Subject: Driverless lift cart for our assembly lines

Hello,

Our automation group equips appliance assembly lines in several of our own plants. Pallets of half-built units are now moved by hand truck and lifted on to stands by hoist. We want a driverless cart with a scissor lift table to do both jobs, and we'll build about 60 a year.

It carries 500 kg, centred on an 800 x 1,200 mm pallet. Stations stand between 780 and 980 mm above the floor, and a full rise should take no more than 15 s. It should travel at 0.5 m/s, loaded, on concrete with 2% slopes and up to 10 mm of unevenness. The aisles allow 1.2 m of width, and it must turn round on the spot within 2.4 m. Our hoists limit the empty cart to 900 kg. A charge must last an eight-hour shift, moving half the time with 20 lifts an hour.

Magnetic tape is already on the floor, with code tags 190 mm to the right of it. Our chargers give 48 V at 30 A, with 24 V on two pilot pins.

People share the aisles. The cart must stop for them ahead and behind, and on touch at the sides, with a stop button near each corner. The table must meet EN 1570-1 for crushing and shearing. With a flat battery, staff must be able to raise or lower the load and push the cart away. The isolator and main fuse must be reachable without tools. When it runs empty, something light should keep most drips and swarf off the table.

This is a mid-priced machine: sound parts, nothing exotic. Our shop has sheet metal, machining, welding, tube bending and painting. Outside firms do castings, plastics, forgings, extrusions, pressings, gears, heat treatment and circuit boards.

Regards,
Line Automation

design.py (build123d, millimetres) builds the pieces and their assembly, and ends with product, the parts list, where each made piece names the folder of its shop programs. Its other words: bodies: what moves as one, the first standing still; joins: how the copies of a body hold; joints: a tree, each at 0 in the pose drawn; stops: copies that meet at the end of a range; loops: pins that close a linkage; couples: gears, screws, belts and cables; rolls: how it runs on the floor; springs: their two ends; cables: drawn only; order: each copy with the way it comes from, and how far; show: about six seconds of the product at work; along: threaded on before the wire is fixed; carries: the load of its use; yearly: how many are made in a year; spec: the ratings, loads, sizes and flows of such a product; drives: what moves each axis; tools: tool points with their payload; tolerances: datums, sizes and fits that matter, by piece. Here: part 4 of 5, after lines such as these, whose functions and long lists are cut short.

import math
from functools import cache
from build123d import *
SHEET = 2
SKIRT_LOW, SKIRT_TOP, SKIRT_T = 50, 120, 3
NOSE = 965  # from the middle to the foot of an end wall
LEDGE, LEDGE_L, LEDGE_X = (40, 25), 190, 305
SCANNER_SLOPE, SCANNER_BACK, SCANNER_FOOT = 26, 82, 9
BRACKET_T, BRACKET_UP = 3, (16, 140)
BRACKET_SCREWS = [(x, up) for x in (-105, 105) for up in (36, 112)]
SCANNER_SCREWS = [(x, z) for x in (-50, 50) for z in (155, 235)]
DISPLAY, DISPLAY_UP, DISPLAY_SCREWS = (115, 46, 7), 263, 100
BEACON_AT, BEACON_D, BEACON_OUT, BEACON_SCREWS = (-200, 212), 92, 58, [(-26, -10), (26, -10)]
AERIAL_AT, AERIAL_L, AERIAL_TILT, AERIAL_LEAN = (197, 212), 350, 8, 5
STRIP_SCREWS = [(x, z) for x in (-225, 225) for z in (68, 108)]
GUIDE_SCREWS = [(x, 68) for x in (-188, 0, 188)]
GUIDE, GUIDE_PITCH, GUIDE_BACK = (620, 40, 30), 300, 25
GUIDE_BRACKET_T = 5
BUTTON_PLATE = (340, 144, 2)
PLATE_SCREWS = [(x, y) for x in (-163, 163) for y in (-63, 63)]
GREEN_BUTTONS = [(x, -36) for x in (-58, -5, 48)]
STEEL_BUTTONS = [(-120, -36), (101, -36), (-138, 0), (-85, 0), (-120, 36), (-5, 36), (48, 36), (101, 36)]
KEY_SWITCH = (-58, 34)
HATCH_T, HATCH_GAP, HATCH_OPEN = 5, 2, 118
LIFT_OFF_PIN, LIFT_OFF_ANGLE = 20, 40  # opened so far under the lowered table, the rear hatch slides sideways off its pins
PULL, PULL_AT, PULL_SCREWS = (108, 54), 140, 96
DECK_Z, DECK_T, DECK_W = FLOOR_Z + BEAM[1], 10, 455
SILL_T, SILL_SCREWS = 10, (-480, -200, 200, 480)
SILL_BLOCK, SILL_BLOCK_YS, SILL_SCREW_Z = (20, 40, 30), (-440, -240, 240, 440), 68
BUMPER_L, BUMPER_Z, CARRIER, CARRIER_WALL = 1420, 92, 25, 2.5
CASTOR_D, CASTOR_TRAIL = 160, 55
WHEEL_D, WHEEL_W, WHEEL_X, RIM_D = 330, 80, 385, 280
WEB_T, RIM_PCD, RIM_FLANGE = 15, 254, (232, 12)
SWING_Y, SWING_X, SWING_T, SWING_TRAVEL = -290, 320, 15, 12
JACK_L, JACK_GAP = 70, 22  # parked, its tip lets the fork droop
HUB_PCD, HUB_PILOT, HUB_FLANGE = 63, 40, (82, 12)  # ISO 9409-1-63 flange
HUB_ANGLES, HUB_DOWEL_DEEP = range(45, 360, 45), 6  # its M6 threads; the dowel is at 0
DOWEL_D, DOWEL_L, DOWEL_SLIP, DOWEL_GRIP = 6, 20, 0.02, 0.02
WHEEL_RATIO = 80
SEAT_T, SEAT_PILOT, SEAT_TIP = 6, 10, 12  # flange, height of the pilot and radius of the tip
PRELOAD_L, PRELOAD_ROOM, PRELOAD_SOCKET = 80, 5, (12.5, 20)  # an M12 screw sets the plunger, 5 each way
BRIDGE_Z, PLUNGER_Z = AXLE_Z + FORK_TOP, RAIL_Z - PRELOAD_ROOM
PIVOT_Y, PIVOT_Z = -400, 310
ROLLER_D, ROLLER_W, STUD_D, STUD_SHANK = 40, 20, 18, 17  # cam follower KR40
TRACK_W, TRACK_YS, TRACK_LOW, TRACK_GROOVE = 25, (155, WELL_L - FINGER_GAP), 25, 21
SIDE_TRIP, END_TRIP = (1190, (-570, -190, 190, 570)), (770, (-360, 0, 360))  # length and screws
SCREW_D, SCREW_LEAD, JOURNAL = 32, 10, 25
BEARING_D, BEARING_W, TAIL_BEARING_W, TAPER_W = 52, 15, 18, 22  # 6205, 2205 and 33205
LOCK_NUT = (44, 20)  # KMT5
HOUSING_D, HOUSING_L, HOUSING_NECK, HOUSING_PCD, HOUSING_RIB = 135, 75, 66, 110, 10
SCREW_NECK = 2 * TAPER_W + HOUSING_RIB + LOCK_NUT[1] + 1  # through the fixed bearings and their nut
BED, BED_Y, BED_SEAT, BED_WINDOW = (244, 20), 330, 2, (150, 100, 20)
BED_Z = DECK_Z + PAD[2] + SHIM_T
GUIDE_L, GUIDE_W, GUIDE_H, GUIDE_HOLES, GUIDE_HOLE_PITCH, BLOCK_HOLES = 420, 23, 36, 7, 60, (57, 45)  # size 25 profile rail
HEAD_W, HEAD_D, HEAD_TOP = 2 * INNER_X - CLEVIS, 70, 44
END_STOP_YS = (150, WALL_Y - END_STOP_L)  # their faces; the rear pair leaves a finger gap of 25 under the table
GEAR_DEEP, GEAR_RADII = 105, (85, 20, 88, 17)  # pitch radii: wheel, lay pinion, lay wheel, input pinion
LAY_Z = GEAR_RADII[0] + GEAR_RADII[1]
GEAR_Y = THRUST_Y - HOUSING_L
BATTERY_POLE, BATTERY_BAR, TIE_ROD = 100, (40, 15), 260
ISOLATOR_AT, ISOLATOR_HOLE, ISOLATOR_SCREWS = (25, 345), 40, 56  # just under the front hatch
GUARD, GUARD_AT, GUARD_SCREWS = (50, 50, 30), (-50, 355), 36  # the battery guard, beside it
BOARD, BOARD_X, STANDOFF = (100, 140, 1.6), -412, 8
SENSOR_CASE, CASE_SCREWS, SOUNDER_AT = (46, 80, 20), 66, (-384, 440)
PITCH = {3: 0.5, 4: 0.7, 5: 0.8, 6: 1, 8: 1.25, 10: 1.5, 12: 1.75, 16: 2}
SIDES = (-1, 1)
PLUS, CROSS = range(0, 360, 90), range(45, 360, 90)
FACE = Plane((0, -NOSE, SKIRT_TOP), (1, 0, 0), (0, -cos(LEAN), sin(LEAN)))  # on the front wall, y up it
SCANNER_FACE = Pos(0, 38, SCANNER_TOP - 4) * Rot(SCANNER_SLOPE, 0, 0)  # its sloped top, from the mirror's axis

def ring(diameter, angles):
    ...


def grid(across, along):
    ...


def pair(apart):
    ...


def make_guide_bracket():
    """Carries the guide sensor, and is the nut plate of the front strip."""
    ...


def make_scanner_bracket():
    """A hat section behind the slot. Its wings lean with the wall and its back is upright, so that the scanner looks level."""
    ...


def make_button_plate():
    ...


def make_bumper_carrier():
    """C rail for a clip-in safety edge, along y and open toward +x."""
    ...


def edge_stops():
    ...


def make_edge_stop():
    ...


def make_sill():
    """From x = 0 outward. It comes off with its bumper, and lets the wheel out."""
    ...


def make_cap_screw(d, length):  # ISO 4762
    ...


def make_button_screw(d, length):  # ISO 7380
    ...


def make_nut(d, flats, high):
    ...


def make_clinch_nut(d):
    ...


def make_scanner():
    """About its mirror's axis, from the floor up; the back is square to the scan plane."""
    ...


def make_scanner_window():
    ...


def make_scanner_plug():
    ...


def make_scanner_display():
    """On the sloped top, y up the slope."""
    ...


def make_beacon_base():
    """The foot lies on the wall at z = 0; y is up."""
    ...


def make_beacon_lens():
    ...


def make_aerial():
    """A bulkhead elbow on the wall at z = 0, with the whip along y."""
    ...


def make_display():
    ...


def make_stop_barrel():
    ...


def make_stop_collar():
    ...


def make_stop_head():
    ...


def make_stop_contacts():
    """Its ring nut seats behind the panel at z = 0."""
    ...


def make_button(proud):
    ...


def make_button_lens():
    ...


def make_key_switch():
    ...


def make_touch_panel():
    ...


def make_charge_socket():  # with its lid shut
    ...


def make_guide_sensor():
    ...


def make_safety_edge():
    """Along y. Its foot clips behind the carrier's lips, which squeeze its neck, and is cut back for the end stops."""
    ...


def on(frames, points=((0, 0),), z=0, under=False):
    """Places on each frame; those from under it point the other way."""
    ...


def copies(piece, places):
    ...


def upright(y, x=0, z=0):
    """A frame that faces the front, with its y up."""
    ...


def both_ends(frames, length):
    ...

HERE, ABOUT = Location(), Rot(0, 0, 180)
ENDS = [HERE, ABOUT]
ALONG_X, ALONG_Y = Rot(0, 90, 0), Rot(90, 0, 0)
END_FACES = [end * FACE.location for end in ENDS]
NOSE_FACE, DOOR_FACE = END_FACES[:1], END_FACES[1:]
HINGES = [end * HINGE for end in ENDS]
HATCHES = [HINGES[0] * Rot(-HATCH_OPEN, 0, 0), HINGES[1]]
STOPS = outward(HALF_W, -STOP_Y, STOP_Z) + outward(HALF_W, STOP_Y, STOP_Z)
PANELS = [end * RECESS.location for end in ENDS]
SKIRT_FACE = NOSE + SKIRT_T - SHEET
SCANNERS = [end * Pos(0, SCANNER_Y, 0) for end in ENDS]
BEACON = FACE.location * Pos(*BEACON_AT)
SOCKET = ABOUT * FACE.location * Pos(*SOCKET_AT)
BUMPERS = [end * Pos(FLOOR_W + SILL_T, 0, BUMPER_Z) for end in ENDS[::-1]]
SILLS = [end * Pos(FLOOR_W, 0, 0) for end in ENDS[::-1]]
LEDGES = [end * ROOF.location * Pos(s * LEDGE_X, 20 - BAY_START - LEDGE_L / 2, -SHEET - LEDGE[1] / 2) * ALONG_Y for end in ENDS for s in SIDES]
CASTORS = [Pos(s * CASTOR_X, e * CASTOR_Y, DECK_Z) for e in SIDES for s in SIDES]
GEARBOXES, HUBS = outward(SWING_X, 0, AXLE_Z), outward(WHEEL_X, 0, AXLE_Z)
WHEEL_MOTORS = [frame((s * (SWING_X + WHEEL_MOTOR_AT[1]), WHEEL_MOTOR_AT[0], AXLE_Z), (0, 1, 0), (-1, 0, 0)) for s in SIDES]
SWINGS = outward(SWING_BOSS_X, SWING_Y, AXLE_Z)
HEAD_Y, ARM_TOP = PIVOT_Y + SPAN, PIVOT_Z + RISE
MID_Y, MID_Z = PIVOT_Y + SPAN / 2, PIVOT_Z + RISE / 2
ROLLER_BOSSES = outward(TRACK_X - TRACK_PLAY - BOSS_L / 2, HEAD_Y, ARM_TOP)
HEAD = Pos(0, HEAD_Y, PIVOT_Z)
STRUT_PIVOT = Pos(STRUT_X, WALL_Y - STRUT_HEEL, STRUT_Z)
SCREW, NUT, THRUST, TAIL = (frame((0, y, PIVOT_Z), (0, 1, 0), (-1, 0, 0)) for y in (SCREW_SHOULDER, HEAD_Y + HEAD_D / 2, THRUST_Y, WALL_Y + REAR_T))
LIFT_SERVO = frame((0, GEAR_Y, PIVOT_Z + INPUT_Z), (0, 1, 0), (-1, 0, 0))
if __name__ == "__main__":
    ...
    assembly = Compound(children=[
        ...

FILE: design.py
        *copies(make_button_screw(5, 10), on([upright(-SKIRT_FACE - SHEET)], STRIP_SCREWS + GUIDE_SCREWS)),  # Strip screw
        Pos(0, SHEET - NOSE, 0) * make_guide_bracket(),  # Guide bracket-1
        Pos(0, SHEET - NOSE + GUIDE_BACK, SKIRT_LOW) * make_guide_sensor(),  # Guide sensor-1
        *copies(make_button_screw(5, 12), on([Pos(0, SHEET - NOSE + GUIDE_BACK, SKIRT_LOW)], pair(GUIDE_PITCH), GUIDE_BRACKET_T)),  # Sensor screw
        *copies(make_scanner_bracket(), ENDS),  # Scanner bracket
        *copies(make_clinch_nut(6), on(END_FACES, BRACKET_SCREWS, -SHEET - BRACKET_T, under=True)),  # Bracket nut
        *copies(make_button_screw(6, 10), on(END_FACES, BRACKET_SCREWS)),  # Bracket screw
        *copies(make_scanner(), SCANNERS),  # Scanner
        *copies(make_scanner_window(), SCANNERS),  # Scanner window
        *copies(make_scanner_plug(), SCANNERS),  # Scanner plug
        *copies(make_scanner_display(), [place * SCANNER_FACE for place in SCANNERS]),  # Scanner display
        *copies(make_button_screw(6, 12), on([place * upright(SCANNER_BACK + BRACKET_T) for place in SCANNERS], SCANNER_SCREWS, under=True)),  # Scanner screw
        FACE.location * Pos(0, DISPLAY_UP) * make_display(),  # Status display-1
        *copies(make_button_screw(4, 6), on(on(NOSE_FACE, [(0, DISPLAY_UP)]), pair(DISPLAY_SCREWS), -SHEET, under=True)),  # Display screw
        BEACON * make_beacon_base(),  # Beacon base-1
        BEACON * Pos(0, 20, BEACON_OUT) * Rot(-90, 0, 0) * make_beacon_lens(),  # Beacon lens-1
        *copies(make_button_screw(5, 20), on([BEACON], BEACON_SCREWS, 10)),  # Beacon screw
        *copies(make_nut(5, 8, 4.7), on([BEACON], BEACON_SCREWS, -SHEET, under=True)),  # Beacon nut
        FACE.location * Pos(*AERIAL_AT) * Rot(0, 0, AERIAL_TILT) * make_aerial(),  # Aerial-1
        *copies(make_nut(10, 16, 5), on(NOSE_FACE, [AERIAL_AT], -SHEET, under=True)),  # Aerial nut
        *copies(make_stop_barrel(), STOPS),  # Stop barrel
        *copies(make_stop_collar(), STOPS),  # Stop collar
        *copies(make_stop_head(), STOPS),  # Stop head
        *copies(make_stop_contacts(), on(STOPS, z=-SHEET)),  # Stop contacts
        PANELS[0] * make_button_plate(),  # Button plate-1
        *copies(make_button(2), on(PANELS[:1], GREEN_BUTTONS, BUTTON_PLATE[2])),  # Lit button
        *copies(make_button_lens(), on(PANELS[:1], GREEN_BUTTONS, BUTTON_PLATE[2])),  # Button lens
        *copies(make_button(6), on(PANELS[:1], STEEL_BUTTONS, BUTTON_PLATE[2])),  # Steel button
        *copies(make_key_switch(), on(PANELS[:1], [KEY_SWITCH], BUTTON_PLATE[2])),  # Key switch
        *copies(make_nut(22, 25, 3), on(PANELS[:1], [*GREEN_BUTTONS, *STEEL_BUTTONS, KEY_SWITCH], under=True)),  # Button nut
        PANELS[1] * make_touch_panel(),  # Touch panel-1
        *copies(make_button_screw(4, 6), on(PANELS, PLATE_SCREWS, BUTTON_PLATE[2])),  # Panel screw
        SOCKET * make_charge_socket(),  # Charge socket-1
        *copies(make_nut(30, 36, 5), on([SOCKET], z=-SHEET, under=True)),  # Socket nut
        *copies(make_sill(), SILLS),  # Sill
        *copies(make_cap_screw(8, 25), on([sill * Pos(SILL_T, 0, SILL_SCREW_Z) * ALONG_X for sill in SILLS], [(0, y) for y in SILL_BLOCK_YS])),  # Sill screw
        *copies(make_bumper_carrier(), BUMPERS),  # Bumper carrier
        *copies(make_button_screw(6, 12), on([b * ALONG_X for b in BUMPERS], [(0, y) for y in SILL_SCREWS], CARRIER_WALL)),  # Carrier screw
        *copies(make_edge_stop(), on(BUMPERS, edge_stops(), CARRIER_WALL - CARRIER / 2)),  # Edge stop
        *copies(make_button_screw(5, 10), on(BUMPERS, edge_stops(), -CARRIER / 2, under=True)),  # Edge stop screw
        *copies(make_safety_edge(), BUMPERS),  # Safety edge
    ])


def c(name, *numbers):
    """Copies of a piece by their numbers."""
    return [f"{name}-{n}" for n in numbers or (1,)]


def run(name, first, last):
    return c(name, *range(first, last + 1))


def made(names, material, finish):
    return {name: {"folder": name.lower().replace(" ", "_"), "material": material, "finish": finish} for name in names.split(", ")}


def bought(what, finish, material, grams, *threads):
    return {"bought": what, "finish": finish, "material": material, "grams": grams, **({"threads": [t for group in threads for t in group]} if threads else {})}


def thread(male, d, z0, z1, points=((0, 0),), pitch=None, place=HERE):
    ends = [[list((place * Pos(x, y, z)).position) for z in (z0, z1)] for x, y in points]
    return [{"male": male, "d": d, "pitch": pitch or PITCH[d], "from": a, "to": b} for a, b in ends]


S235, S355, C45, DC01 = "mild steel S235", "structural steel S355", "steel C45", "steel DC01"
WHITE, DARK, BLACK = "#e6ebe5 paint", "#29292c paint", "#17171a plastic"
WHEEL_DRIVE = "right-angle planetary gearbox 80:1 with servo motor 48 V 400 W, 2 N m brake and encoder"
LIFT_DRIVE = "parallel-shaft gearbox 22:1 with winding hexagon 18, servo motor 48 V 750 W, 4 N m working brake and encoder"
BALL_SCREW = "ball screw and nut 32 x 10 with safety nut, ends machined, 47.1 kN"
GUIDE_SET = "profile rail and carriage 25, flanged, 420 long, 26.5 kN"
CASTOR = "heavy-duty plate castor, wheel 160 x 50 polyurethane, 195 high, 500 kg"
TAPER = "tapered roller bearing 33205 (25 x 52 x 22), 56 kN static"
TAIL_BEARING = "self-aligning ball bearing 2205-2RS (25 x 52 x 18)"
CAM_FOLLOWER = "cam follower KR40, stud M18 x 1.5"
TORQUE_HINGE = "torque hinge 50 x 54 with stop, 1 N m, for M5"
LIFT_OFF_HINGE = "lift-off torque hinge 50 x 54 with stop, 1 N m, for M5"
LASER_SCANNER = "safety laser scanner 24 V 19 W, 190 degrees, 155 wide"
BEACON_LAMP = "LED beacon 24 V 3 W with wall bracket"
STOP_BUTTON = "emergency stop button, 22 mm, two NC contacts 24 V 3 A"
LIT_BUTTON = "lit push button, 22 mm, 24 V"
SERVO_DRIVE = "servo drive 48 V 20 A, 60 A peak, with safe torque off, safe direction, brake output and keyed plugs"
BUSH = bought("flanged composite bush 25 x 28 x 21.5, flange 35", "steel", "steel with bronze and PTFE lining", 24)

pieces = {
    **made("Main beam, Rear wall, Front deck, Rear deck, Sill, Sill block, Floor rib, Rail pad, Switch tab, Strut lug, Door bracket, Clip pad, Spring seat, Spring plunger, Droop stop, Bridge, Jack lug, Battery stop, Battery bar", S235, DARK),
    **made("Floor, Thrust wall, Base lug, End stop, Swing lug, Swing plate, Outer plate, Swing boss, Arm tube, End boss, Mid boss, Pin boss, Roller boss, Inner tie, Outer tie, Table", S355, DARK),
    **made("Side rail", S355, WHITE),
    **made("Service strut", S355, "#e6b81e paint"),
    **made("Duct, Board shelf, Battery tray", DC01, DARK),
    **made("Nose wall, Tail band, Rear door, Hood, Right cap, Left cap, Side panel, Recess liner, Skirt, Rear skirt, Switch bracket, Cover", DC01, WHITE),
    **made("Corner post, Crush sleeve, Cross rail, Spring sleeve, Shell post, Door post, Ledge, Shell lug, Door fork", S235, WHITE),
    **made("Scanner bracket, Hinge shim", DC01, "zinc steel"),
    **made("Control plate, Drive plate, Guide bracket, Nut plate, Rail bed", S235, "zinc steel"),
    **made("Table clevis, Track, Bearing cap", C45, "#b8a26a zinc steel"),
    **made("Crosshead, Thrust housing, Tail housing, Stub axle", C45, "blackened steel"),
    **made("Clevis pin, Foot pin, Centre pin, Swing pin", C45, "ground steel"),
    **made("Wheel spring", "spring steel", "blackened steel"),
    **made("Wheel centre", "aluminium 6061-T6", "aluminium"),
    **made("Edge stop", "aluminium 6061-T6", "aluminium"),
    **made("Bumper carrier", "aluminium 6063-T6", "aluminium"),
    **made("Button plate", "aluminium 5052-H32", DARK),
    **made("Front strip", "stainless steel 304", "stainless steel"),
    **made("Hatch", "acrylic", "clear"),
    **made("IO board", "FR4", "green plastic"),
    **{name: {"bought": size, **({"finish": "stainless steel"} if "7380" in size else {})} for size, names in {
        "ISO4762 M3x12": "Switch screw", "ISO4762 M5x8": "Drive screw", "ISO4762 M5x10": "Clip screw, Isolator screw, Guard screw", "ISO4762 M5x12": "Fuse screw, Keeper screw", "ISO4762 M5x16": "Case screw",
        "ISO4762 M6x25": "Rail screw, Fork screw", "ISO4762 M6x40": "Wheel screw",
        "ISO4762 M8x10": "Door stud", "ISO4762 M8x16": "Foot screw", "ISO4762 M8x20": "Tray screw, Droop screw",
        "ISO4762 M8x25": "Tyre screw, Wall screw, Sill screw, Tail screw", "ISO4762 M8x35": "Nut screw", "ISO4762 M8x40": "Bed screw", "ISO4762 M8x55": "Post screw", "ISO4762 M8x90": "Block screw",
        "ISO4762 M10x16": "Castor screw", "ISO4762 M10x25": "Wheel gearbox screw", "ISO4762 M10x35": "Housing screw", "ISO4762 M10x90": "Lift gearbox screw",
        "ISO7380 M3x6": "Board screw", "ISO7380 M4x6": "Display screw, Panel screw", "ISO7380 M4x8": "Trip screw", "ISO7380 M4x10": "Pull screw",
        "ISO7380 M5x6": "DIN rail screw", "ISO7380 M5x10": "Strip screw, Edge stop screw", "ISO7380 M5x12": "Sensor screw", "ISO7380 M5x20": "Beacon screw",
        "ISO7380 M6x10": "Bracket screw", "ISO7380 M6x12": "Scanner screw, Carrier screw, Door screw",
        "CLINCH M4": "Panel nut", "CLINCH M6": "Bracket nut", f"STANDOFF M3x{SHEET + STANDOFF}": "Standoff",
        "ISO10642 M5x16": "Hinge screw", "ISO10642 M8x20": "Bearing cap screw", "ISO10642 M10x30": "Table screw",
        "ISO7380 M6x6": "Puller plug", "ISO4026 M6x16": "Lug screw", "ISO4026 M10x30": "Pin screw", f"ROD M8x{TIE_ROD}": "Tie rod",
        f"ISO4017 M12x{JACK_L}": "Jack screw", f"ISO4017 M12x{PRELOAD_L}": "Preload screw", f"ISO2338 {DOWEL_D}x{DOWEL_L}": "Fork dowel, Hub dowel", "ISO4032 M5": "Beacon nut",
        "ISO7040 M8": "Tie nut", "ISO4035 M10": "Aerial nut", "ISO4035 M12": "Jack nut, Preload nut", "BEARING 6205": "Bearing inner ring, Bearing outer ring"}.items() for name in names.split(", ")},
    "Door washer": bought("heavy washer DIN 6340 6.4 x 17 x 3", "zinc steel", "hardened steel", 5),
    "Wide washer": bought("heavy washer DIN 6340 8.4 x 23 x 4", "zinc steel", "hardened steel", 11),
    "Housing washer": bought("heavy washer DIN 6340 10.5 x 28 x 4", "zinc steel", "hardened steel", 17),
    "Shim pack": bought("slotted shims 50 x 50, slot 13, pack of 2 mm", "stainless steel", "stainless steel", 33),
    "Shim ring": bought("shim rings DIN 988 25 x 35, pack of 2 mm", "steel", "steel", 7),
    "Shoulder screw": bought("shoulder screw 10 x 16, M8, ISO 7379, 12.9", "blackened steel", "steel", 24, thread(True, 8, -13, -2.8)),
    "Pot magnet": bought("pot magnet 25 x 7 with stud M5, 40 N", "zinc steel", "ferrite in steel", 19, thread(True, 5, -8, 0)),
    "Ratchet spanner": bought("reversible ratchet ring spanner 18 mm, 300 long", "chrome", "chrome-vanadium steel", 240),
    "Eye bolt": bought("eye bolt DIN580 M16, 700 kg", "zinc steel", "forged steel C15E", 273, thread(True, 16, -27, 0)),
    "Beam plug": bought("ribbed end plug for tube 100 x 60 x 4", BLACK, "LDPE", 24),
    "Rail plug": bought("ribbed end plug for tube 40 x 40 x 4", BLACK, "LDPE", 8),
    "Post plug": bought("ribbed end plug for tube 70 x 40 x 2", "white plastic", "LDPE", 13),
    "Door post plug": bought("ribbed end plug for tube 40 x 40 x 2", "white plastic", "LDPE", 8),
    "Ledge plug": bought("ribbed end plug for tube 40 x 25 x 2", "white plastic", "LDPE", 6),
    "Castor plate": bought(CASTOR, "zinc steel", "steel", 900),
    "Castor fork": bought(CASTOR, "zinc steel", "steel", 1300),
    "Castor wheel": bought(CASTOR, "#6b3a26 rubber", "polyurethane on aluminium", 1100),
    "Swing bush": BUSH, "Inner arm bush": BUSH, "Outer arm bush": BUSH,
    "Circlip": {**bought("shaft circlip DIN 471 25 x 1.2, groove 23.9 x 1.3", "blackened steel", "spring steel", 2), "flexible": True},
    "Wheel gearbox": bought(WHEEL_DRIVE, BLACK, "steel", 5600),
    "Wheel flange": bought(WHEEL_DRIVE, "steel", "steel", 2600, thread(False, 6, WHEEL_X - SWING_X, WHEEL_X - SWING_X - 16, ring(HUB_PCD, HUB_ANGLES))),
    "Wheel stator": bought(WHEEL_DRIVE, BLACK, "aluminium, iron and copper", 1050),
    "Wheel brake": bought(WHEEL_DRIVE, BLACK, "steel", 450),
    "Wheel encoder": bought(WHEEL_DRIVE, BLACK, "aluminium", 150),
    "Wheel rotor": bought(WHEEL_DRIVE, "steel", "steel", 450),
    "Tyre": bought("bolt-on tyre 330 x 80, flanged steel rim of 280 bore, polyurethane 92 Shore A", "#6b3a26 rubber", "polyurethane on a steel rim", 6600, thread(False, 8, 0, -RIM_FLANGE[1], ring(RIM_PCD, range(0, 360, 45)))),
    "Guide rail": bought(GUIDE_SET, "ground steel", "steel", 1350),
    "Guide block": bought(GUIDE_SET, "ground steel", "steel", 590, thread(False, 8, GUIDE_H, GUIDE_H - 14, grid(*BLOCK_HOLES))),
    "Limit switch": bought("inductive limit switch M12 x 1, 24 V, PNP, 4 mm", "nickel", "brass", 25, thread(True, 12, -50, 0, pitch=1)),
    "Switch nut": bought("thin panel nut M12x1, hexagon 17", "nickel", "brass", 4, thread(False, 12, 0, 4, pitch=1)),
    "Taper cup": bought(TAPER, "ground steel", "bearing steel 100Cr6", 80),
    "Taper cone": bought(TAPER, "ground steel", "bearing steel 100Cr6", 140),
    "Tail inner ring": bought(TAIL_BEARING, "ground steel", "bearing steel 100Cr6", 50),
    "Tail outer ring": bought(TAIL_BEARING, "ground steel", "bearing steel 100Cr6", 110),
    "Shaft seal": bought("rotary shaft seal 32 x 52 x 7, type A", "black rubber", "rubber NBR on steel", 18),
    "Ball screw": bought(BALL_SCREW, "ground steel", "hardened steel", 6900, thread(True, JOURNAL, -SCREW_NECK, 2 - 2 * TAPER_W - HOUSING_RIB, pitch=1.5)),
    "Ball nut": bought(BALL_SCREW, "ground steel", "hardened steel", 950),
    "Safety nut": bought(BALL_SCREW, "steel", "steel", 370),
    "Lock nut": bought("precision lock nut KMT5, M25 x 1.5, 130 kN", "blackened steel", "steel", 130, thread(False, JOURNAL, 0, LOCK_NUT[1], pitch=1.5)),
    "Key": bought("parallel key DIN6885 A 6 x 6 x 32", "steel", "steel C45", 9),
    "Lift gearbox": bought(LIFT_DRIVE, "#1453b4 paint", "cast iron", 17000, thread(False, 10, 0, 18, ring(HOUSING_PCD, CROSS))),
    "Breather": bought(LIFT_DRIVE, "zinc steel", "steel", 8),
    "Gear wheel": bought(LIFT_DRIVE, "steel", "hardened steel", 4200),
    "Lay shaft": bought(LIFT_DRIVE, "steel", "hardened steel", 3600),
    "Lift stator": bought(LIFT_DRIVE, BLACK, "aluminium, iron and copper", 2000),
    "Lift brake": bought(LIFT_DRIVE, BLACK, "steel", 800),
    "Lift encoder": bought(LIFT_DRIVE, BLACK, "aluminium", 250),
    "Lift rotor": bought(LIFT_DRIVE, "steel", "steel", 1000),
    "Roller stud": bought(CAM_FOLLOWER, "steel", "bearing steel 100Cr6", 140, thread(True, STUD_D, -36, -STUD_SHANK, pitch=1.5)),
    "Roller": bought(CAM_FOLLOWER, "ground steel", "bearing steel 100Cr6", 110),
    "Battery": bought("sealed lead battery 12 V 75 Ah, with pole caps", "#3a3c40 plastic", "lead in ABS", 23000),
    "Tray pad": bought("self-adhesive foam strip 15 x 3", "black rubber", "foam", 5),
    "Jack label": bought("self-adhesive label 110 x 60, printed: load off first; on a slope two must push; set both drive wheels down before letting go", "yellow plastic", "polyester", 5),
    "Servo drive": bought(SERVO_DRIVE, "#e07a14 paint", "aluminium", 850),
    "Drive plugs": bought(SERVO_DRIVE, BLACK, "PA6", 120),
    "DIN rail": bought("top-hat rail EN 60715 35 x 7.5, 200 long", "zinc steel", "steel", 65),
    "Isolator": bought("two-pole isolator switch 48 V DC 125 A, lockable, brass inserts M5", BLACK, "PA6", 420, thread(False, 5, 0, -8, pair(ISOLATOR_SCREWS))),
    "Battery guard": bought("low-voltage disconnect 48 V 10 A with key input, off at 44 V, 2 mA when off, brass inserts M5", BLACK, "PA6", 110, thread(False, 5, 0, -8, pair(GUARD_SCREWS))),
    "Fuse block": bought("distribution block 58 V 125 A with three 40 A fuses and a return bar", BLACK, "PA6", 260),
    "Fuse terminals": bought("row of four fuse terminals 24 V with returns, 2 A to 6.3 A", "light grey plastic", "PA6", 110),
    "Charge relay": bought("charge relay 58 V DC 40 A with mirror contact, coil 24 V 2 W", "grey plastic", "PA6", 160),
    "Contactor": bought("contactor 48 V DC 125 A with mirror contact, coil 24 V 5 W", "grey plastic", "PA6", 480),
    "Converter": bought("DC converter 48 V to 24 V 10 A, fused input", "aluminium", "aluminium", 560),
    "Controller": bought("vehicle controller 24 V 8 W, CAN and Ethernet", "dark grey plastic", "PC", 420),
    "Safety relay": bought("configurable safety relay 24 V 4 W: 20 inputs for contacts, scanners and edges, 6 safe outputs, CAN", "yellow plastic", "PA6", 280),
    "Radio": bought("wireless client 24 V 5 W", "dark grey plastic", "PC", 300),
    "Terminals": bought("row of rail terminals 35 mm2, 125 A, with a 32 A fuse terminal", "#e8641e plastic", "PA6", 380),
    "Fuse holder": bought("fuse holder with 125 A 58 V fuse and cover", BLACK, "PA6", 110),
    "End clamp": bought("end clamp for top-hat rail, 5 wide", "grey plastic", "PA6", 4),
    "Window edging": bought("clip-on edge trim for 5 mm plate", "black rubber", "rubber EPDM", 8),
    "Deck edging": bought("clip-on edge trim for 10 mm plate", "black rubber", "rubber EPDM", 12),
    "Power clip": bought("cushioned steel cable clamp 8 mm, for M5", "zinc steel", "steel", 6),
    "Encoder clip": bought("cushioned steel cable clamp 6 mm, for M5", "zinc steel", "steel", 5),
    **{name: bought(what, BLACK, "PBT", 120, thread(False, 5, 0, 10, [(0, s * CASE_SCREWS / 2) for s in SIDES]))
       for name, what in (("Tag reader", "camera reader for floor tags 24 V 2 W, reads at 100 mm"), ("Sounder", "warning sounder 24 V 2 W"))},
    "Hatch switch": bought("inductive safety switch 24 V, flat, 5 mm, two outputs", BLACK, "PBT", 30),
    "Side trip edge": bought(f"safety edge 24 V on a flanged rail, {SIDE_TRIP[0]} long", "#38383a rubber", "aluminium and rubber", 480),
    "End trip edge": bought(f"safety edge 24 V on a flanged rail, {END_TRIP[0]} long", "#38383a rubber", "aluminium and rubber", 310),
    "Track trip edge": bought(f"miniature safety edge 24 V, self-adhesive, {TRACK_YS[1] - TRACK_YS[0]} long", "#38383a rubber", "rubber EPDM", 45),
    "Fixed leaf": bought(TORQUE_HINGE, BLACK, "zinc", 45),
    "Moving leaf": bought(TORQUE_HINGE, BLACK, "zinc", 35),
    "Pin leaf": bought(LIFT_OFF_HINGE, BLACK, "zinc", 45),
    "Socket leaf": bought(LIFT_OFF_HINGE, BLACK, "zinc", 35),
    "Pull": bought("flush pull 108 x 58, brass inserts M4", BLACK, "ABS", 35, thread(False, 4, 0, 5, pair(PULL_SCREWS))),
    "Guide sensor": bought("magnetic tape guide sensor 24 V 3 W, 620 long", BLACK, "aluminium and potting", 900, thread(False, 5, 0, -10, pair(GUIDE_PITCH))),
    "Scanner": bought(LASER_SCANNER, "#ecd21a paint", "aluminium", 2700, thread(False, 6, 0, 10, SCANNER_SCREWS, place=upright(SCANNER_BACK))),
    "Scanner window": bought(LASER_SCANNER, "#0c0c0e plastic", "PC", 350),
    "Scanner plug": bought(LASER_SCANNER, BLACK, "aluminium", 240),
    "Scanner display": bought(LASER_SCANNER, "#8d949a plastic", "PC", 10),
    "Status display": bought("battery and status display 24 V 1 W, brass inserts M4", "#2c2d30 plastic", "ABS", 110, thread(False, 4, 0, 5, pair(DISPLAY_SCREWS))),
    "Beacon base": bought(BEACON_LAMP, BLACK, "PC-ABS", 170),
    "Beacon lens": bought(BEACON_LAMP, "#a50f1c plastic", "PC", 130),
    "Aerial": bought("whip aerial with bulkhead elbow, M10", BLACK, "brass", 45, thread(True, 10, -12, 0)),
    "Stop barrel": bought(STOP_BUTTON, BLACK, "PA6", 15, thread(True, 22, -16, 0, pitch=1.5)),
    "Stop collar": bought(STOP_BUTTON, "#e6b81e plastic", "PA6", 5),
    "Stop head": bought(STOP_BUTTON, "#d8262c plastic", "PA6", 20),
    "Stop contacts": bought("contact block with ring nut for a 22 mm stop button, 24 V 3 A", BLACK, "PA6", 35, thread(False, 22, 0, -15, pitch=1.5)),
    "Lit button": bought(LIT_BUTTON, "stainless steel", "stainless steel", 35, thread(True, 22, -16, 0, pitch=1)),
    "Button lens": bought(LIT_BUTTON, "#1f9a62 plastic", "PC", 2),
    "Steel button": bought("push button, 22 mm, 24 V 3 A", "stainless steel", "stainless steel", 38, thread(True, 22, -16, 0, pitch=1)),
    "Key switch": bought("key switch, 22 mm, 60 V 1 A", "stainless steel", "brass", 60, thread(True, 22, -16, 0, pitch=1)),
    "Button nut": bought("thin panel nut M22x1, hexagon 25, 3 thick", "nickel", "brass", 4, thread(False, 22, 0, 3, pitch=1)),
    "Touch panel": bought("touch panel 24 V 6 W", BLACK, "ABS and glass", 800),
    "Charge socket": bought("keyed charging socket 48 V 30 A with two pilot pins for the charger's 24 V, and lid, M30", BLACK, "PA6", 70, thread(True, 30, -28, 0, pitch=1.5)),
    "Socket nut": bought("thin panel nut M30x1.5, hexagon 36", "nickel", "brass", 16, thread(False, 30, 0, 5, pitch=1.5)),
    "Safety edge": bought("safety edge 24 V, 1420 long, clip-in foot", "#38383a rubber", "rubber EPDM", 1400),
}

FRONT, BACK, LEFT, RIGHT, UP, DOWN = [0, -1, 0], [0, 1, 0], [-1, 0, 0], [1, 0, 0], [0, 0, 1], [0, 0, -1]
NEAR_FAR = ((1, -1, "near"), (2, 1, "far"))


def spot(place):
    return list(place.position)


def way(place, sign=1):
    return list(Plane(place).z_dir * sign)


def each(name, n, per):
    """The copies that belong to the n-th of several like units."""
    return run(name, (n - 1) * per + 1, n * per)


def units(names, n):
    return [f"{name}-{n}" for name in names.split(", ")]


def hatch_copies(n):
    return units("Hatch, Pull", n) + each("Pull screw", n, 2) + c("Moving leaf" if n == 1 else "Socket leaf", 1, 2) + each("Nut plate", n + 2, 2) + each("Hinge screw", n + 2, 4)


bodies = {
    "frame": c("Floor"),
    "crosshead": units("Crosshead, Ball nut, Safety nut", 1) + run("Shim ring", 5, 8) + c("Guide block", 1, 2) + run("Block screw", 1, 8) + run("Nut screw", 1, 6) + c("Foot pin", 1, 2) + c("Pin screw", 1, 2),
    "inner arms": c("Arm tube", 1, 2) + run("End boss", 1, 4) + c("Pin boss", 1, 2) + c("Inner tie", 1, 2) + run("Inner arm bush", 1, 8) + c("Centre pin", 1, 2) + run("Keeper screw", 1, 4) + run("Shim ring", 17, 20) + c("Circlip", 5, 6),
    "outer arms": c("Arm tube", 3, 4) + c("End boss", 5, 6) + c("Mid boss", 1, 2) + c("Roller boss", 1, 2) + c("Outer tie") + run("Outer arm bush", 1, 8) + c("Roller stud", 1, 2),
    "table": c("Table") + c("Table clevis", 1, 2) + c("Track", 1, 2) + run("Table screw", 1, 16) + c("Cover", 1, 2) + c("Clevis pin", 1, 2) + c("Circlip", 1, 2) + run("Lug screw", 9, 12)
    + run("Shim ring", 1, 4) + c("Side trip edge", 1, 2) + c("End trip edge", 1, 2) + c("Track trip edge", 1, 2) + run("Trip screw", 1, 14),
    "lift screw": units("Ball screw, Lock nut, Key, Gear wheel, Tail inner ring", 1) + c("Taper cone", 1, 2) + c("Circlip", 9),
    "lay shaft": c("Lay shaft"),
    "lift rotor": c("Lift rotor"),
    "service strut": c("Service strut"),
    "front hatch": hatch_copies(1),
    "rear hatch": hatch_copies(2),
}


def hinge(name, base, moves, at, axis=RIGHT, **more):
    return {"name": name, "type": "hinge", "on": base, "moves": moves, "at": at, "axis": axis, **more}


LIFT_RANGE = [HEAD_Y + HEAD_D / 2 - END_STOP_YS[1], HEAD_Y - HEAD_D / 2 - END_STOP_YS[0]]  # arms at 20 to 51 degrees
SWING_RANGE = [math.degrees(SWING_TRAVEL / SWING_Y), math.degrees(SWING_TRAVEL / (SEAT_TIP - SWING_Y))]  # the wheel follows dips and bumps of the floor
joints = [
    {"name": "lift", "type": "slide", "on": "frame", "moves": "crosshead", "at": spot(HEAD), "axis": FRONT, "range": LIFT_RANGE, "after": {"front hatch": HATCH_OPEN, "rear hatch": 0}},  # both hatch switches must report shut
    hinge("foot pivot", "crosshead", "inner arms", spot(HEAD)),
    hinge("centre pivot", "inner arms", "outer arms", [0, MID_Y, MID_Z]),
    hinge("table pivot", "inner arms", "table", [0, PIVOT_Y, ARM_TOP]),
    hinge("lift screw", "frame", "lift screw", spot(SCREW), BACK),
    hinge("lay shaft", "frame", "lay shaft", [0, GEAR_Y, PIVOT_Z + LAY_Z], BACK),
    hinge("lift rotor", "frame", "lift rotor", spot(LIFT_SERVO), BACK),
    hinge("front hatch", "frame", "front hatch", spot(HINGES[0]), range=[0, HATCH_OPEN], holds_by=["Fixed leaf-1", "Moving leaf-1"]),
    hinge("rear hatch", "frame", "rear hatch", spot(HINGES[1]), range=[0, HATCH_OPEN], holds_by=["Pin leaf-1", "Socket leaf-1"]),  # under the lowered table it is taken off its pins instead
    hinge("service strut", "frame", "service strut", spot(STRUT_PIVOT), range=[0, 90], after={"lift": LIFT_RANGE[1]}, holds_by="hand"),
]
stops = [
    {"joint": "lift", "at": LIFT_RANGE[0], "between": ["Crosshead-1", "End stop-3"]},
    {"joint": "lift", "at": LIFT_RANGE[1], "between": ["Crosshead-1", "End stop-1"]},
    {"joint": "front hatch", "at": 0, "between": ["Moving leaf-1", "Fixed leaf-1"]},
    {"joint": "front hatch", "at": HATCH_OPEN, "between": ["Hatch-1", "Ledge-1"]},
    {"joint": "rear hatch", "at": 0, "between": ["Hatch-2", "Ledge-3"]},
    {"joint": "rear hatch", "at": HATCH_OPEN, "between": ["Socket leaf-1", "Pin leaf-1"]},
    {"joint": "service strut", "at": 0, "between": ["Service strut-1", "Pot magnet-1"]},
    {"joint": "service strut", "at": 90, "between": ["Service strut-1", "Rear wall-1"]},
]
couples = [
    {"follows": "lift screw", "drive": "lift", "ratio": 360 / SCREW_LEAD, "between": ["Ball screw-1", "Ball nut-1"], "unit": True},
    {"follows": "lay shaft", "drive": "lift screw", "ratio": -GEAR_RADII[0] / GEAR_RADII[1], "between": ["Lay shaft-1", "Gear wheel-1"], "unit": True},
    {"follows": "lift rotor", "drive": "lay shaft", "ratio": -GEAR_RADII[2] / GEAR_RADII[3], "between": ["Lift rotor-1", "Lay shaft-1"], "unit": True},
]

# 2.39 N m x 22 through a lead of 10, less the losses of gears and screw. Lock nut and thrust bearings bear the peak.
# The drive limits its torque by the table's height to 1.25 times the rated load: 21 kN at the bottom, 6 kN at the top.
# By hand, rated load and brake together take 29 N m at the winding hexagon, or 110 N on the spanner; four turns raise the lowered table by 25.
drives = [{"joint": "lift", "by": ["Lift stator-1", "Lift rotor-1"], "rated": 27000, "peak": 45000, "speed": 22, "brake": True}]
springs = []
for n, s, side in NEAR_FAR:  # each wheel has 1.27 N m x 80, less the gearbox's losses
    bodies[f"{side} fork"] = units("Swing plate, Outer plate, Bridge, Swing boss, Spring seat, Wheel gearbox, Wheel stator, Wheel brake, Wheel encoder, Bearing outer ring, Bearing cap, Puller plug, Jack lug, Jack screw, Jack nut, Jack label", n)
    bodies[f"{side} fork"] += each("Fork screw", n, 4) + each("Fork dowel", n, 2) + each("Swing bush", n, 2) + each("Wheel gearbox screw", n, 4) + each("Bearing cap screw", n, 4)
    bodies[f"{side} wheel"] = units("Wheel flange, Wheel centre, Tyre, Stub axle, Hub dowel, Bearing inner ring", n) + each("Wheel screw", n, 7) + each("Tyre screw", n, 8)
    bodies[f"{side} rotor"] = c("Wheel rotor", n)
    bodies[f"{side} roller"] = c("Roller", n)
    joints += [
        hinge(f"{side} swing", "frame", f"{side} fork", spot(SWINGS[n - 1]), range=SWING_RANGE),
        hinge(f"{side} wheel", f"{side} fork", f"{side} wheel", spot(HUBS[n - 1])),
        hinge(f"{side} rotor", f"{side} fork", f"{side} rotor", spot(WHEEL_MOTORS[n - 1]), BACK),
        hinge(f"{side} roller", "outer arms", f"{side} roller", spot(ROLLER_BOSSES[n - 1])),
    ]
    stops += [{"joint": f"{side} swing", "at": SWING_RANGE[0], "between": units("Swing plate, Droop stop", n)}, {"joint": f"{side} swing", "at": SWING_RANGE[1], "between": units("Spring seat, Spring plunger", n)}]
    couples.append({"follows": f"{side} rotor", "drive": f"{side} wheel", "ratio": s * WHEEL_RATIO, "between": units("Wheel rotor, Wheel flange", n), "unit": True})
    drives.append({"joint": f"{side} wheel", "by": units("Wheel stator, Wheel rotor", n), "rated": 90, "peak": 270, "speed": 216, "brake": True})
    springs.append({"copy": f"Wheel spring-{n}", "from": [f"{side} fork", [s * WHEEL_X, 0, BRIDGE_Z + SEAT_T]], "to": ["frame", [s * WHEEL_X, 0, PLUNGER_Z - SEAT_T]]})
for n, castor in enumerate(CASTORS, 1):
    bodies[f"castor fork {n}"], bodies[f"castor wheel {n}"] = c("Castor fork", n), c("Castor wheel", n)
    joints += [hinge(f"swivel {n}", "frame", f"castor fork {n}", spot(castor), UP), hinge(f"castor {n}", f"castor fork {n}", f"castor wheel {n}", spot(castor * Pos(0, CASTOR_TRAIL, CASTOR_D / 2 - DECK_Z)))]


def join(how, these, those):
    """Joins each of the longer list to its share of the shorter."""
    count = max(len(these), len(those))
    return [[these[i * len(these) // count], those[i * len(those) // count], how] for i in range(count)]


def welds(*pairs):
    return [seam for these, those in pairs for seam in join("weld", these, those)]


def two(name):
    return c(name, 1, 2)


def four(name):
    return run(name, 1, 4)


# All screws and the cam followers' studs are set with medium threadlocker, which is not listed as a join
joins = [
    # MAG fillets on chassis, forks and arms
    *welds((two("Main beam") + run("Sill block", 1, 8) + two("Floor rib") + four("Base lug") + four("Swing lug") + units("Thrust wall, Rear wall, Board shelf", 1), c("Floor")),
           *[(two("Main beam"), c(name)) for name in ("Thrust wall", "Rear wall", "Front deck", "Rear deck")],
           (two("Floor rib"), c("Swing lug", 1, 4)), (four("Base lug") + two("Floor rib") + two("Side rail") + c("Front deck"), c("Thrust wall")), (two("Side rail") + c("Rear deck") + c("End stop", 3, 4) + c("Strut lug"), c("Rear wall")), (four("Door bracket"), c("Rear deck") + c("Cross rail", 2)),
           (four("End stop"), c("Floor")), (four("End stop"), c("Main beam", 1, 2, 1, 2)), (four("Crush sleeve"), two("Side rail")),
           (four("Corner post"), c("Front deck") + c("Rear deck")), (four("Corner post"), c("Side rail", 1, 2, 1, 2)), (c("Cross rail", 1, 1, 2, 2), c("Side rail", 1, 2, 1, 2)),
           (two("Duct"), two("Side rail")), (two("Spring sleeve"), two("Side rail")), *[(run("Rail pad", 1, 3), [beam]) for beam in two("Main beam")], (two("Clip pad"), two("Main beam")), (c("Switch tab"), c("Main beam")),
           (two("Swing boss"), two("Swing plate")), (two("Bridge"), two("Swing plate")), (two("Jack lug"), two("Swing plate")), (two("Bridge"), two("Spring seat")),
           (run("End boss", 1, 6), c("Arm tube", 1, 2, 1, 2, 3, 4)), (two("Pin boss") + two("Mid boss"), four("Arm tube")), (two("Roller boss"), c("Arm tube", 3, 4)),
           (c("Inner tie", 1, 1, 2, 2), c("Arm tube", 1, 2, 1, 2)), (c("Outer tie"), c("Arm tube", 3, 4))),
    # TIG seams of the shell, ground flush
    *welds(*[(two(name), c("Nose wall") + c("Tail band")) for name in ("Hood", "Right cap", "Left cap")],
           *[(two(name), two("Hood")) for name in ("Right cap", "Left cap")],
           (two("Side panel"), c("Nose wall")), (two("Side panel"), c("Tail band")), (c("Side panel", 1, 2, 1, 2), two("Hood")), (two("Recess liner"), two("Side panel")),
           (c("Skirt") + c("Rear skirt"), c("Nose wall") + c("Rear door")), (four("Shell post"), two("Side panel")), (two("Door post"), two("Side panel")), (four("Ledge"), two("Hood")),
           (four("Ledge"), ["Left cap-1", "Right cap-1", "Left cap-2", "Right cap-2"]),
           (four("Shell lug"), four("Shell post")), (c("Shell lug", 5, 6) + two("Door fork"), c("Nose wall") + c("Rear door")), (two("Switch bracket"), two("Hood"))),
    # Bushes, seal and plugs are oversize as sold, and drawn at the size they take in their seats
    *join("press", four("Swing bush"), two("Swing boss")),
    *join("press", run("Inner arm bush", 1, 8), four("End boss")),
    *join("press", run("Outer arm bush", 1, 8), c("End boss", 5, 6) + c("Mid boss", 1, 2)),
    *join("press", four("Beam plug") + four("Rail plug"), two("Main beam") + two("Side rail")),
    *join("press", run("Post plug", 1, 8) + four("Door post plug"), four("Shell post") + two("Door post")),
    *join("press", run("Ledge plug", 1, 8), four("Ledge")),
    *join("press", run("Panel nut", 1, 8), two("Recess liner")),
    *join("press", run("Bracket nut", 1, 8), two("Scanner bracket")),
    *join("press", run("Standoff", 1, 6), c("Board shelf")),
    *join("press", four("Fork dowel"), two("Bridge")),
    *join("press", two("Hub dowel"), two("Wheel centre")),
    *join("press", two("Bearing inner ring") + c("Tail inner ring"), two("Stub axle") + c("Ball screw")),
    *join("press", two("Taper cup") + c("Shaft seal"), c("Thrust housing")),
    *join("snap", run("Circlip", 1, 9), four("Clevis pin") + two("Centre pin") + two("Swing pin") + c("Ball screw")),
    *join("snap", units("Fuse terminals, Converter", 1) + two("Contactor"), c("DIN rail")),
    *join("snap", units("Controller, Safety relay, Radio", 1), c("DIN rail", 2)),
    *join("snap", units("Terminals, Charge relay", 1), c("DIN rail", 3)),
    *join("snap", run("End clamp", 1, 6), c("DIN rail", 1, 2, 3)),
    *join("snap", two("Window edging") + two("Deck edging"), units("Control plate, Drive plate, Front deck, Rear deck", 1)),
    *join("snap", two("Safety edge"), two("Bumper carrier")),
    *join("glue", two("Tray pad"), c("Battery tray")),
    *join("glue", two("Track trip edge"), two("Track")),
    *join("glue", two("Jack label"), two("Outer plate")),
    *join("magnet", c("Ratchet spanner"), c("Pot magnet", 2, 3)),
    *join("rests", two("Cover"), c("Table")),
]


def put(what, direction=UP, travel=60, **more):
    return {"put": what, "from": direction, "travel": travel, **more}


def lead(what, *moves):
    return {"put": what, "path": list(moves)}


def group(name, *steps):
    return {"group": name, "steps": list(steps)}


def sides(near, far, travel=60, sign=1):
    """Two steps, from outboard, or from inboard with a negative sign."""
    return [put(near, [-sign, 0, 0], travel), put(far, [sign, 0, 0], travel)]


def wheel_unit(n, s, side):
    out, inward = [s, 0, 0], [-s, 0, 0]
    return [
        group(f"{side} wheel", {"put": c("Wheel centre", n)}, put(c("Hub dowel", n), inward, 30), put(c("Tyre", n), inward, 60), put(each("Tyre screw", n, 8), out)),
        group(f"{side} unit", {"put": c("Swing plate", n)}, put(c("Swing boss", n), inward, 110), put(units("Bridge, Jack lug", n), out), put(c("Spring seat", n)),
              put(c("Swing bush", 2 * n - 1), out, 30), put(c("Swing bush", 2 * n), inward, 30), put(c("Jack nut", n)), put(c("Jack screw", n), UP, 80),
              put(units("Wheel gearbox, Wheel flange, Wheel stator, Wheel brake, Wheel encoder, Wheel rotor", n), inward, 160), put(each("Wheel gearbox screw", n, 4), inward),
              put(each("Fork dowel", n, 2), out, 30), put([f"@{side} wheel"], out, 120), put(c("Stub axle", n), out, 80), put(each("Wheel screw", n, 7), out, 80),
              put(c("Outer plate", n), out), put(each("Fork screw", n, 4), out, 30), put(units("Bearing inner ring, Bearing outer ring", n), out, 30),
              put(c("Bearing cap", n), out, 30), put(each("Bearing cap screw", n, 4) + c("Puller plug", n), out, 30), put(c("Jack label", n), out, 30), put(c("Wheel spring", n)), put(c("Spring plunger", n))),
        put(c("Preload nut", n)), put(c("Preload screw", n), UP, 80),
        put([f"@{side} unit"], DOWN, 450), put(each("Shim ring", 6 + n, 2), FRONT), put(c("Swing pin", n), out, 150), put(c("Circlip", 6 + n), inward, 10), lead(each("Lug screw", n, 2), [0, 0, 150], [-60 * s, 0, 0], [0, 0, 250]),
        put(c("Droop stop", n), DOWN), put(each("Droop screw", n, 2), DOWN),
    ]


def hatch_steps(n, leaves):
    """A hatch with its leaves is built aside, and the hood is made ready for it."""
    shut, hatch = way(HINGES[n - 1]), way(HATCHES[n - 1])
    under = way(HATCHES[n - 1], -1)
    return [
        group(f"hatch {n}", {"put": c("Hatch", n)}, put(c("Pull", n), hatch, 30), put(each("Pull screw", n, 2), under, 20), put(each("Nut plate", n + 2, 2), under, 20),
              *[put(units(leaves, i), hatch, 20) for i in (1, 2)], put(each("Hinge screw", n + 2, 4), hatch, 20)),
        put(each("Hinge shim", n, 2), shut, 20), lead(each("Nut plate", n, 2), [0, 0, -3], list(Plane(HINGES[n - 1]).y_dir * -50), [0, 0, 100]),
        put(c("Hatch switch", n), shut), put(each("Switch screw", n, 2), shut),
    ]


def scanner_steps(n):
    out, inward = way(END_FACES[n - 1]), way(END_FACES[n - 1], -1)
    ahead, behind = (FRONT, BACK) if n == 1 else (BACK, FRONT)
    return [put([f"@bracket {n}"], inward), put(each("Bracket screw", n, 4), out, 20),
            put(units("Scanner, Scanner window, Scanner plug, Scanner display", n), ahead, 130), put(each("Scanner screw", n, 4), behind, 20)]


def bumper_steps(n, s, side):
    out = [s, 0, 0]
    return [group(f"{side} bumper", {"put": c("Sill", n)}, put(c("Bumper carrier", n), out), put(each("Carrier screw", n, 4), out, 30), put(c("Safety edge", n), out, 30),
                  put(c("Edge stop", 2 * n - 1), [0, -s, 0], 20), put(c("Edge stop", 2 * n), [0, s, 0], 20), put(each("Edge stop screw", n, 2), DOWN, 20)),
            put([f"@{side} bumper"], out), put(each("Sill screw", n, 4), out, 80)]


OUT, IN = list(FACE.z_dir), list(-FACE.z_dir)
order = [
    group("shelf", {"put": c("Board shelf")}, put(run("Standoff", 1, 6), DOWN, 20)),
    {"put": c("Floor")}, put(two("Main beam")), put(units("Thrust wall, Rear wall", 1), UP, 120), put(four("Base lug") + four("Swing lug") + four("End stop") + run("Rail pad", 1, 3) + two("Clip pad")), put(["@shelf"]), put(units("Switch tab, Strut lug", 1) + two("Floor rib")),
    put(units("Front deck, Rear deck", 1)), put(four("Corner post")), put(two("Side rail")), put(four("Crush sleeve") + two("Spring sleeve")), put(two("Cross rail")), put(two("Duct")),
    put(run("Sill block", 1, 8), DOWN), put(four("Door bracket"), BACK, 100),
    put(two("Deck edging"), UP, 30), put(four("Eye bolt") + two("Door stud")), put(c("Beam plug", 1, 3) + c("Rail plug", 1, 3), FRONT, 20), put(c("Beam plug", 2, 4) + c("Rail plug", 2, 4), BACK, 20),
    *[put(units("Castor plate, Castor fork, Castor wheel", n), DOWN) for n in range(1, 5)], put(run("Castor screw", 1, 16), DOWN, 20),
    *[step for unit in NEAR_FAR for step in wheel_unit(*unit)],

    # The bed is shimmed flat; the thrust housing is then shimmed square to the rails and set in line with them, and the tail housing last.
    put(run("Shim pack", 1, 6), UP, 350), {**lead(c("Rail bed"), [0, 0, 40], [0, -50, 0], [0, 0, 350]), "turn": {"at": [0, BED_Y + GUIDE_L / 2, BED_Z], "axis": LEFT, "angle": 12}},
    put(run("Wide washer", 1, 6), UP, 350), put(run("Bed screw", 1, 6), UP, 350),
    *[put(units("Guide rail, Guide block", n), UP, 350) for n in (1, 2)],
    put(run("Rail screw", 1, 3) + run("Rail screw", 5, 10) + run("Rail screw", 12, 14), UP, 350),
    put(c("Rail screw", 4, 11), UP, 350, aside={name: [0, 60, 0] for name in two("Guide block")}),
    put(c("Limit switch"), BACK), put(c("Limit switch", 2), FRONT), put(c("Switch nut", 1, 4), BACK, 40), put(c("Switch nut", 2, 3), FRONT, 40),
    put(c("Pot magnet"), FRONT, 20), put(c("Service strut"), RIGHT, 30), put(c("Shoulder screw"), RIGHT, 40),
    put(c("Crosshead"), UP, 200), put(run("Block screw", 1, 8), UP, 100),
    group("thrust bearing", {"put": c("Thrust housing")}, put(units("Taper cup, Taper cone", 1), BACK), put(c("Shaft seal"), BACK, 20), put(run("Shim pack", 7, 10), BACK, 20)),
    put(["@thrust bearing"], FRONT, 30), put(four("Housing washer"), BACK, 20), put(four("Housing screw"), BACK, 40),
    put(units("Ball screw, Ball nut, Safety nut", 1), BACK, 1300), put(run("Nut screw", 1, 6), BACK, 50),
    put(units("Taper cup, Taper cone", 2), FRONT, 110), put(c("Lock nut"), FRONT, 90), put(c("Key"), UP, 20),
    lead(units("Lift gearbox, Breather, Gear wheel, Lay shaft, Lift stator, Lift brake, Lift encoder, Lift rotor", 1), [0, -60, 0], [0, 0, 450]), lead(four("Lift gearbox screw"), [0, 250, 0], [0, 0, 400]),
    put(c("Pot magnet", 2, 3), BACK, 20), lead(c("Ratchet spanner"), [0, 10, 0], [0, 0, 150]),
    put(units("Tail inner ring, Tail outer ring", 1), BACK, 30), put(c("Circlip", 9), BACK, 10), put(c("Tail housing"), BACK, 40), put(run("Wide washer", 7, 10), BACK, 20), put(four("Tail screw"), BACK, 30),

    put(c("DIN rail", 3), FRONT, 20), put(c("DIN rail screw", 5, 6), FRONT, 20), put(units("Terminals, Charge relay", 1) + c("End clamp", 5, 6), FRONT, 20),
    put(two("Power clip") + two("Encoder clip"), UP, 20), put(four("Clip screw"), UP, 20),
    put(c("Tag reader")), lead(c("Sounder"), [0, 0, 15], [-130, 0, 0]), put(four("Case screw"), DOWN, 20),
    put(c("IO board"), UP, 20), put(run("Board screw", 1, 6), UP, 20),
    group("control gear", {"put": c("Control plate")}, put(c("Window edging"), FRONT, 20), put(two("DIN rail"), FRONT), put(four("DIN rail screw"), FRONT, 20), put(units("Fuse terminals, Converter, Controller, Safety relay, Radio", 1) + two("Contactor") + four("End clamp"), FRONT),
          put(units("Isolator, Battery guard", 1), BACK), put(two("Isolator screw") + two("Guard screw"), FRONT, 20)),
    group("drive gear", {"put": c("Drive plate")}, put(c("Window edging", 2), FRONT, 20), *[put(units("Servo drive, Drive plugs", n), FRONT) for n in (1, 2, 3)], put(c("Fuse block"), FRONT), put(run("Drive screw", 1, 8), FRONT, 20)),
    put(["@control gear"], UP, 420), put(["@drive gear"], UP, 420), put(four("Foot screw"), UP, 20),
    group("tray", {"put": c("Battery tray")}, put(c("Tray pad"), FRONT, 20), put(c("Tray pad", 2), BACK, 20)),
    lead(["@tray"], [0, 0, 30], [0, 320, 0]), *[lead(c("Battery stop", n), [0, 0, 30], [-60 * s, 0, 0], [0, 320, 0]) for n, s, side in NEAR_FAR], put(four("Tray screw"), UP, 320), lead(four("Battery"), [0, 0, 30], [0, 320, 0]),
    put(two("Tie rod"), UP, 350), put(c("Tie nut", 3, 4), DOWN, 120), put(c("Battery bar"), UP, 120), put(two("Tie nut"), UP, 100), put(c("Fuse holder")), put(two("Fuse screw")),

    group("outer arms", {"put": c("Arm tube", 3)}, put(c("Outer tie"), RIGHT), put(c("Arm tube", 4), RIGHT),
          *sides(c("End boss", 5) + c("Mid boss") + c("Roller boss"), c("End boss", 6) + c("Mid boss", 2) + c("Roller boss", 2)),
          put(c("Outer arm bush", 1, 4, 5, 8), LEFT, 30), put(c("Outer arm bush", 2, 3, 6, 7), RIGHT, 30), *sides(units("Roller stud, Roller", 1), units("Roller stud, Roller", 2))),
    put(["@outer arms"], UP, 350), put(run("Shim ring", 9, 12)), *sides(c("Clevis pin", 3), c("Clevis pin", 4), 120, -1), *sides(c("Circlip", 3), c("Circlip", 4), 10), put(run("Lug screw", 5, 8), UP, 20),
    group("inner arms", {"put": c("Arm tube")}, put(two("Inner tie"), RIGHT), put(c("Arm tube", 2), RIGHT),
          *sides(c("End boss", 1, 3) + c("Pin boss"), c("End boss", 2, 4) + c("Pin boss", 2)),
          put(c("Inner arm bush", 1, 4, 5, 8), LEFT, 30), put(c("Inner arm bush", 2, 3, 6, 7), RIGHT, 30)),
    put(["@inner arms"], UP, 650), put(run("Shim ring", 5, 8)), *sides(c("Foot pin"), c("Foot pin", 2), 120), put(two("Pin screw"), UP, 40),
    put(c("Shim ring", 17, 18)), *sides(c("Centre pin"), c("Centre pin", 2), 150, -1), *sides(two("Keeper screw"), c("Keeper screw", 3, 4), 20, -1),
    *sides(c("Shim ring", 19), c("Shim ring", 20), 10), *sides(c("Circlip", 5), c("Circlip", 6), 10),

    group("button panel", {"put": c("Button plate")}, *[put(units("Lit button, Button lens", n), way(PANELS[0]), 40) for n in (1, 2, 3)],
          put(run("Steel button", 1, 8) + c("Key switch"), way(PANELS[0]), 40), put(run("Button nut", 1, 12), way(PANELS[0], -1), 40)),
    *[group(f"liner {n}", {"put": c("Recess liner", n)}, put(each("Panel nut", n, 4), way(PANELS[n - 1], -1), 20)) for n in (1, 2)],
    *[group(f"bracket {n}", {"put": c("Scanner bracket", n)}, put(each("Bracket nut", n, 4), way(END_FACES[n - 1], -1), 20)) for n in (1, 2)],
    group("shell", {"put": c("Side panel")}, put(["@liner 1"], way(PANELS[0])), put(two("Shell post") + c("Door post"), RIGHT), put(c("Nose wall"), FRONT), put(c("Tail band"), BACK), put(c("Side panel", 2), RIGHT),
          put(["@liner 2"], way(PANELS[1])), put(c("Shell post", 3, 4) + c("Door post", 2), LEFT), put(two("Hood")), put(units("Right cap, Left cap", 1), [0, -0.6, 0.8]), put(units("Right cap, Left cap", 2), [0, 0.6, 0.8]), put(four("Ledge") + two("Switch bracket"), DOWN, 20), put(c("Skirt"), DOWN),
          *sides(c("Shell lug", 1, 2, 5), c("Shell lug", 3, 4, 6), 20, -1),
          *[lead((each("Post plug", n, 4) + each("Door post plug", n, 2))[::2], [0, 0, 18], [-s * 150, 0, 0], [0, 0, -400]) for n, s, side in NEAR_FAR],
          put((run("Post plug", 1, 8) + four("Door post plug"))[1::2], DOWN, 160),
          *[lead([plug], [16 * v for v in way(ledge)], [-math.copysign(50, ledge.position.X), 0, 0], [0, 0, -600]) for plug, ledge in zip(run("Ledge plug", 1, 8), both_ends(LEDGES, LEDGE_L))],
          put(c("Guide bracket"), BACK), put(c("Front strip"), FRONT), put(run("Strip screw", 1, 7), FRONT, 20), put(c("Guide sensor"), DOWN), put(two("Sensor screw"), UP, 15),
          *scanner_steps(1), put(c("Aerial"), OUT, 40), put(units("Beacon base, Beacon lens", 1), OUT), put(two("Beacon screw"), OUT, 25), put(two("Beacon nut") + c("Aerial nut"), IN, 20),
          *[step for n, stop in enumerate(STOPS, 1) for step in (put(units("Stop barrel, Stop collar, Stop head", n), way(stop), 30), lead(c("Stop contacts", n), [80 * v for v in way(stop, -1)], [0, 0, -600]))],
          put(["@button panel"], way(PANELS[0])), put(c("Touch panel"), way(PANELS[1])), put(four("Panel screw"), way(PANELS[0]), 15), put(run("Panel screw", 5, 8), way(PANELS[1]), 15)),
    put(run("Shim pack", 11, 14)), put(["@shell"], UP, 900),
    *[lead(what, [0, 0, -180], [0, 80, 0], [200 * s, 0, 0]) for n, s, side in NEAR_FAR for what in (each("Wide washer", 5 + n, 2), each("Post screw", n, 2))],
    *[lead(what, [0, 0, -50], [0, 120, 0], [200 * s, 0, 0]) for n, s, side in NEAR_FAR for what in (c("Wide washer", 14 + n), c("Wall screw", n))],
    put(c("Status display"), OUT, 40), lead(two("Display screw"), [20 * v for v in IN], list(FACE.y_dir * 300)),
    group("door", {"put": c("Rear door")}, put(c("Rear skirt"), DOWN), *sides(c("Door fork"), c("Door fork", 2), 20, -1), *scanner_steps(2),
          put(c("Charge socket"), way(SOCKET), 40), put(c("Socket nut"), way(SOCKET, -1), 40)),
    put(["@door"], BACK, 450), put(four("Door washer"), way(DOOR_FACE[0]), 20), put(four("Door screw"), way(DOOR_FACE[0]), 20),
    *hatch_steps(1, "Fixed leaf, Moving leaf"), put(["@hatch 1"], way(HINGES[0]), 80),
    put(four("Hinge screw"), way(HINGES[0]), 60, aside={name: list(Plane(HINGES[0]).y_dir * -140) for name in hatch_copies(1)}),
    *hatch_steps(2, "Socket leaf"), put(two("Pin leaf"), way(HINGES[1]), 20), put(run("Hinge screw", 5, 8), way(HINGES[1])),
    group("table", {"put": c("Table")}, put(two("Table clevis") + two("Track"), DOWN), put(run("Table screw", 1, 16), UP, 40), put(two("Side trip edge") + two("End trip edge") + two("Track trip edge"), DOWN), put(run("Trip screw", 1, 14), DOWN, 20)),
    lead(["@table"], [0, 215, 0], [0, 0, 100]), put(four("Shim ring"), FRONT), *sides(c("Clevis pin"), c("Clevis pin", 2), 120, -1), *sides(c("Circlip"), c("Circlip", 2), 10),
    *[lead(each("Lug screw", 4 + n, 2), [0, 0, -45], [400 * s, 0, 0]) for n, s, side in NEAR_FAR], put(two("Cover")),
    {**lead(["@hatch 2"], [LIFT_OFF_PIN + 2, 0, 0], [0, 400, 0]), "turn": {"at": spot(HINGES[1]), "axis": RIGHT, "angle": LIFT_OFF_ANGLE}},
    *[step for unit in NEAR_FAR for step in bumper_steps(*unit)],
]


def cable(d, finish, *corners):
    """A cable through corners (x, y, z) on the frame, or (x, y, z, body); each corner is rounded."""
    points, through = [Vector(*corner[:3]) for corner in corners], []
    for i, (a, b) in enumerate(zip(points, points[1:])):
        along, length = (b - a).normalized(), (b - a).length
        ends = (i > 0, i < len(points) - 2)
        back = min(4 * d, length / max(sum(ends), 1) - 0.5)
        for corner, point in zip(corners[i:i + 2], (a + along * back * ends[0], b - along * back * ends[1])):
            through.append([corner[3] if len(corner) > 3 else "frame", list(point), list(along)])
    return {"d": d, "finish": finish, "through": through}


def channel(x, z, y):
    """From y along the channel between the main beams, to where the cable turns up through the front deck."""
    return [(x, y, z), (x, -574, z)]


def duct_lane(s, lane):
    return s * (335 + 9 * (lane % 3)), 480 + 9 * (lane // 3)


def duct(lane, y):
    """From y along the near duct, and through the control plate's window."""
    x, z = duct_lane(-1, lane)
    return [(x, y, z), (x, -520, z), (x + 18, -600, z + 10), (x + 18, -645, z + 10)]


def across(lane, y, x):
    """From y along the far duct, behind the lift gearbox and round the control plate, and down into the control row at x."""
    side, z = duct_lane(1, lane)
    back, ahead, level = -572 - 6.5 * lane, -645 - 8 * lane, 486 + 6.5 * lane
    return [(side, y, z), (side, -520, z), (side - 30, back, level - 39), (-100, back, level - 39), (-140, -605, level), (-140, ahead, level), (x, ahead, level), (x, ahead, 470)]
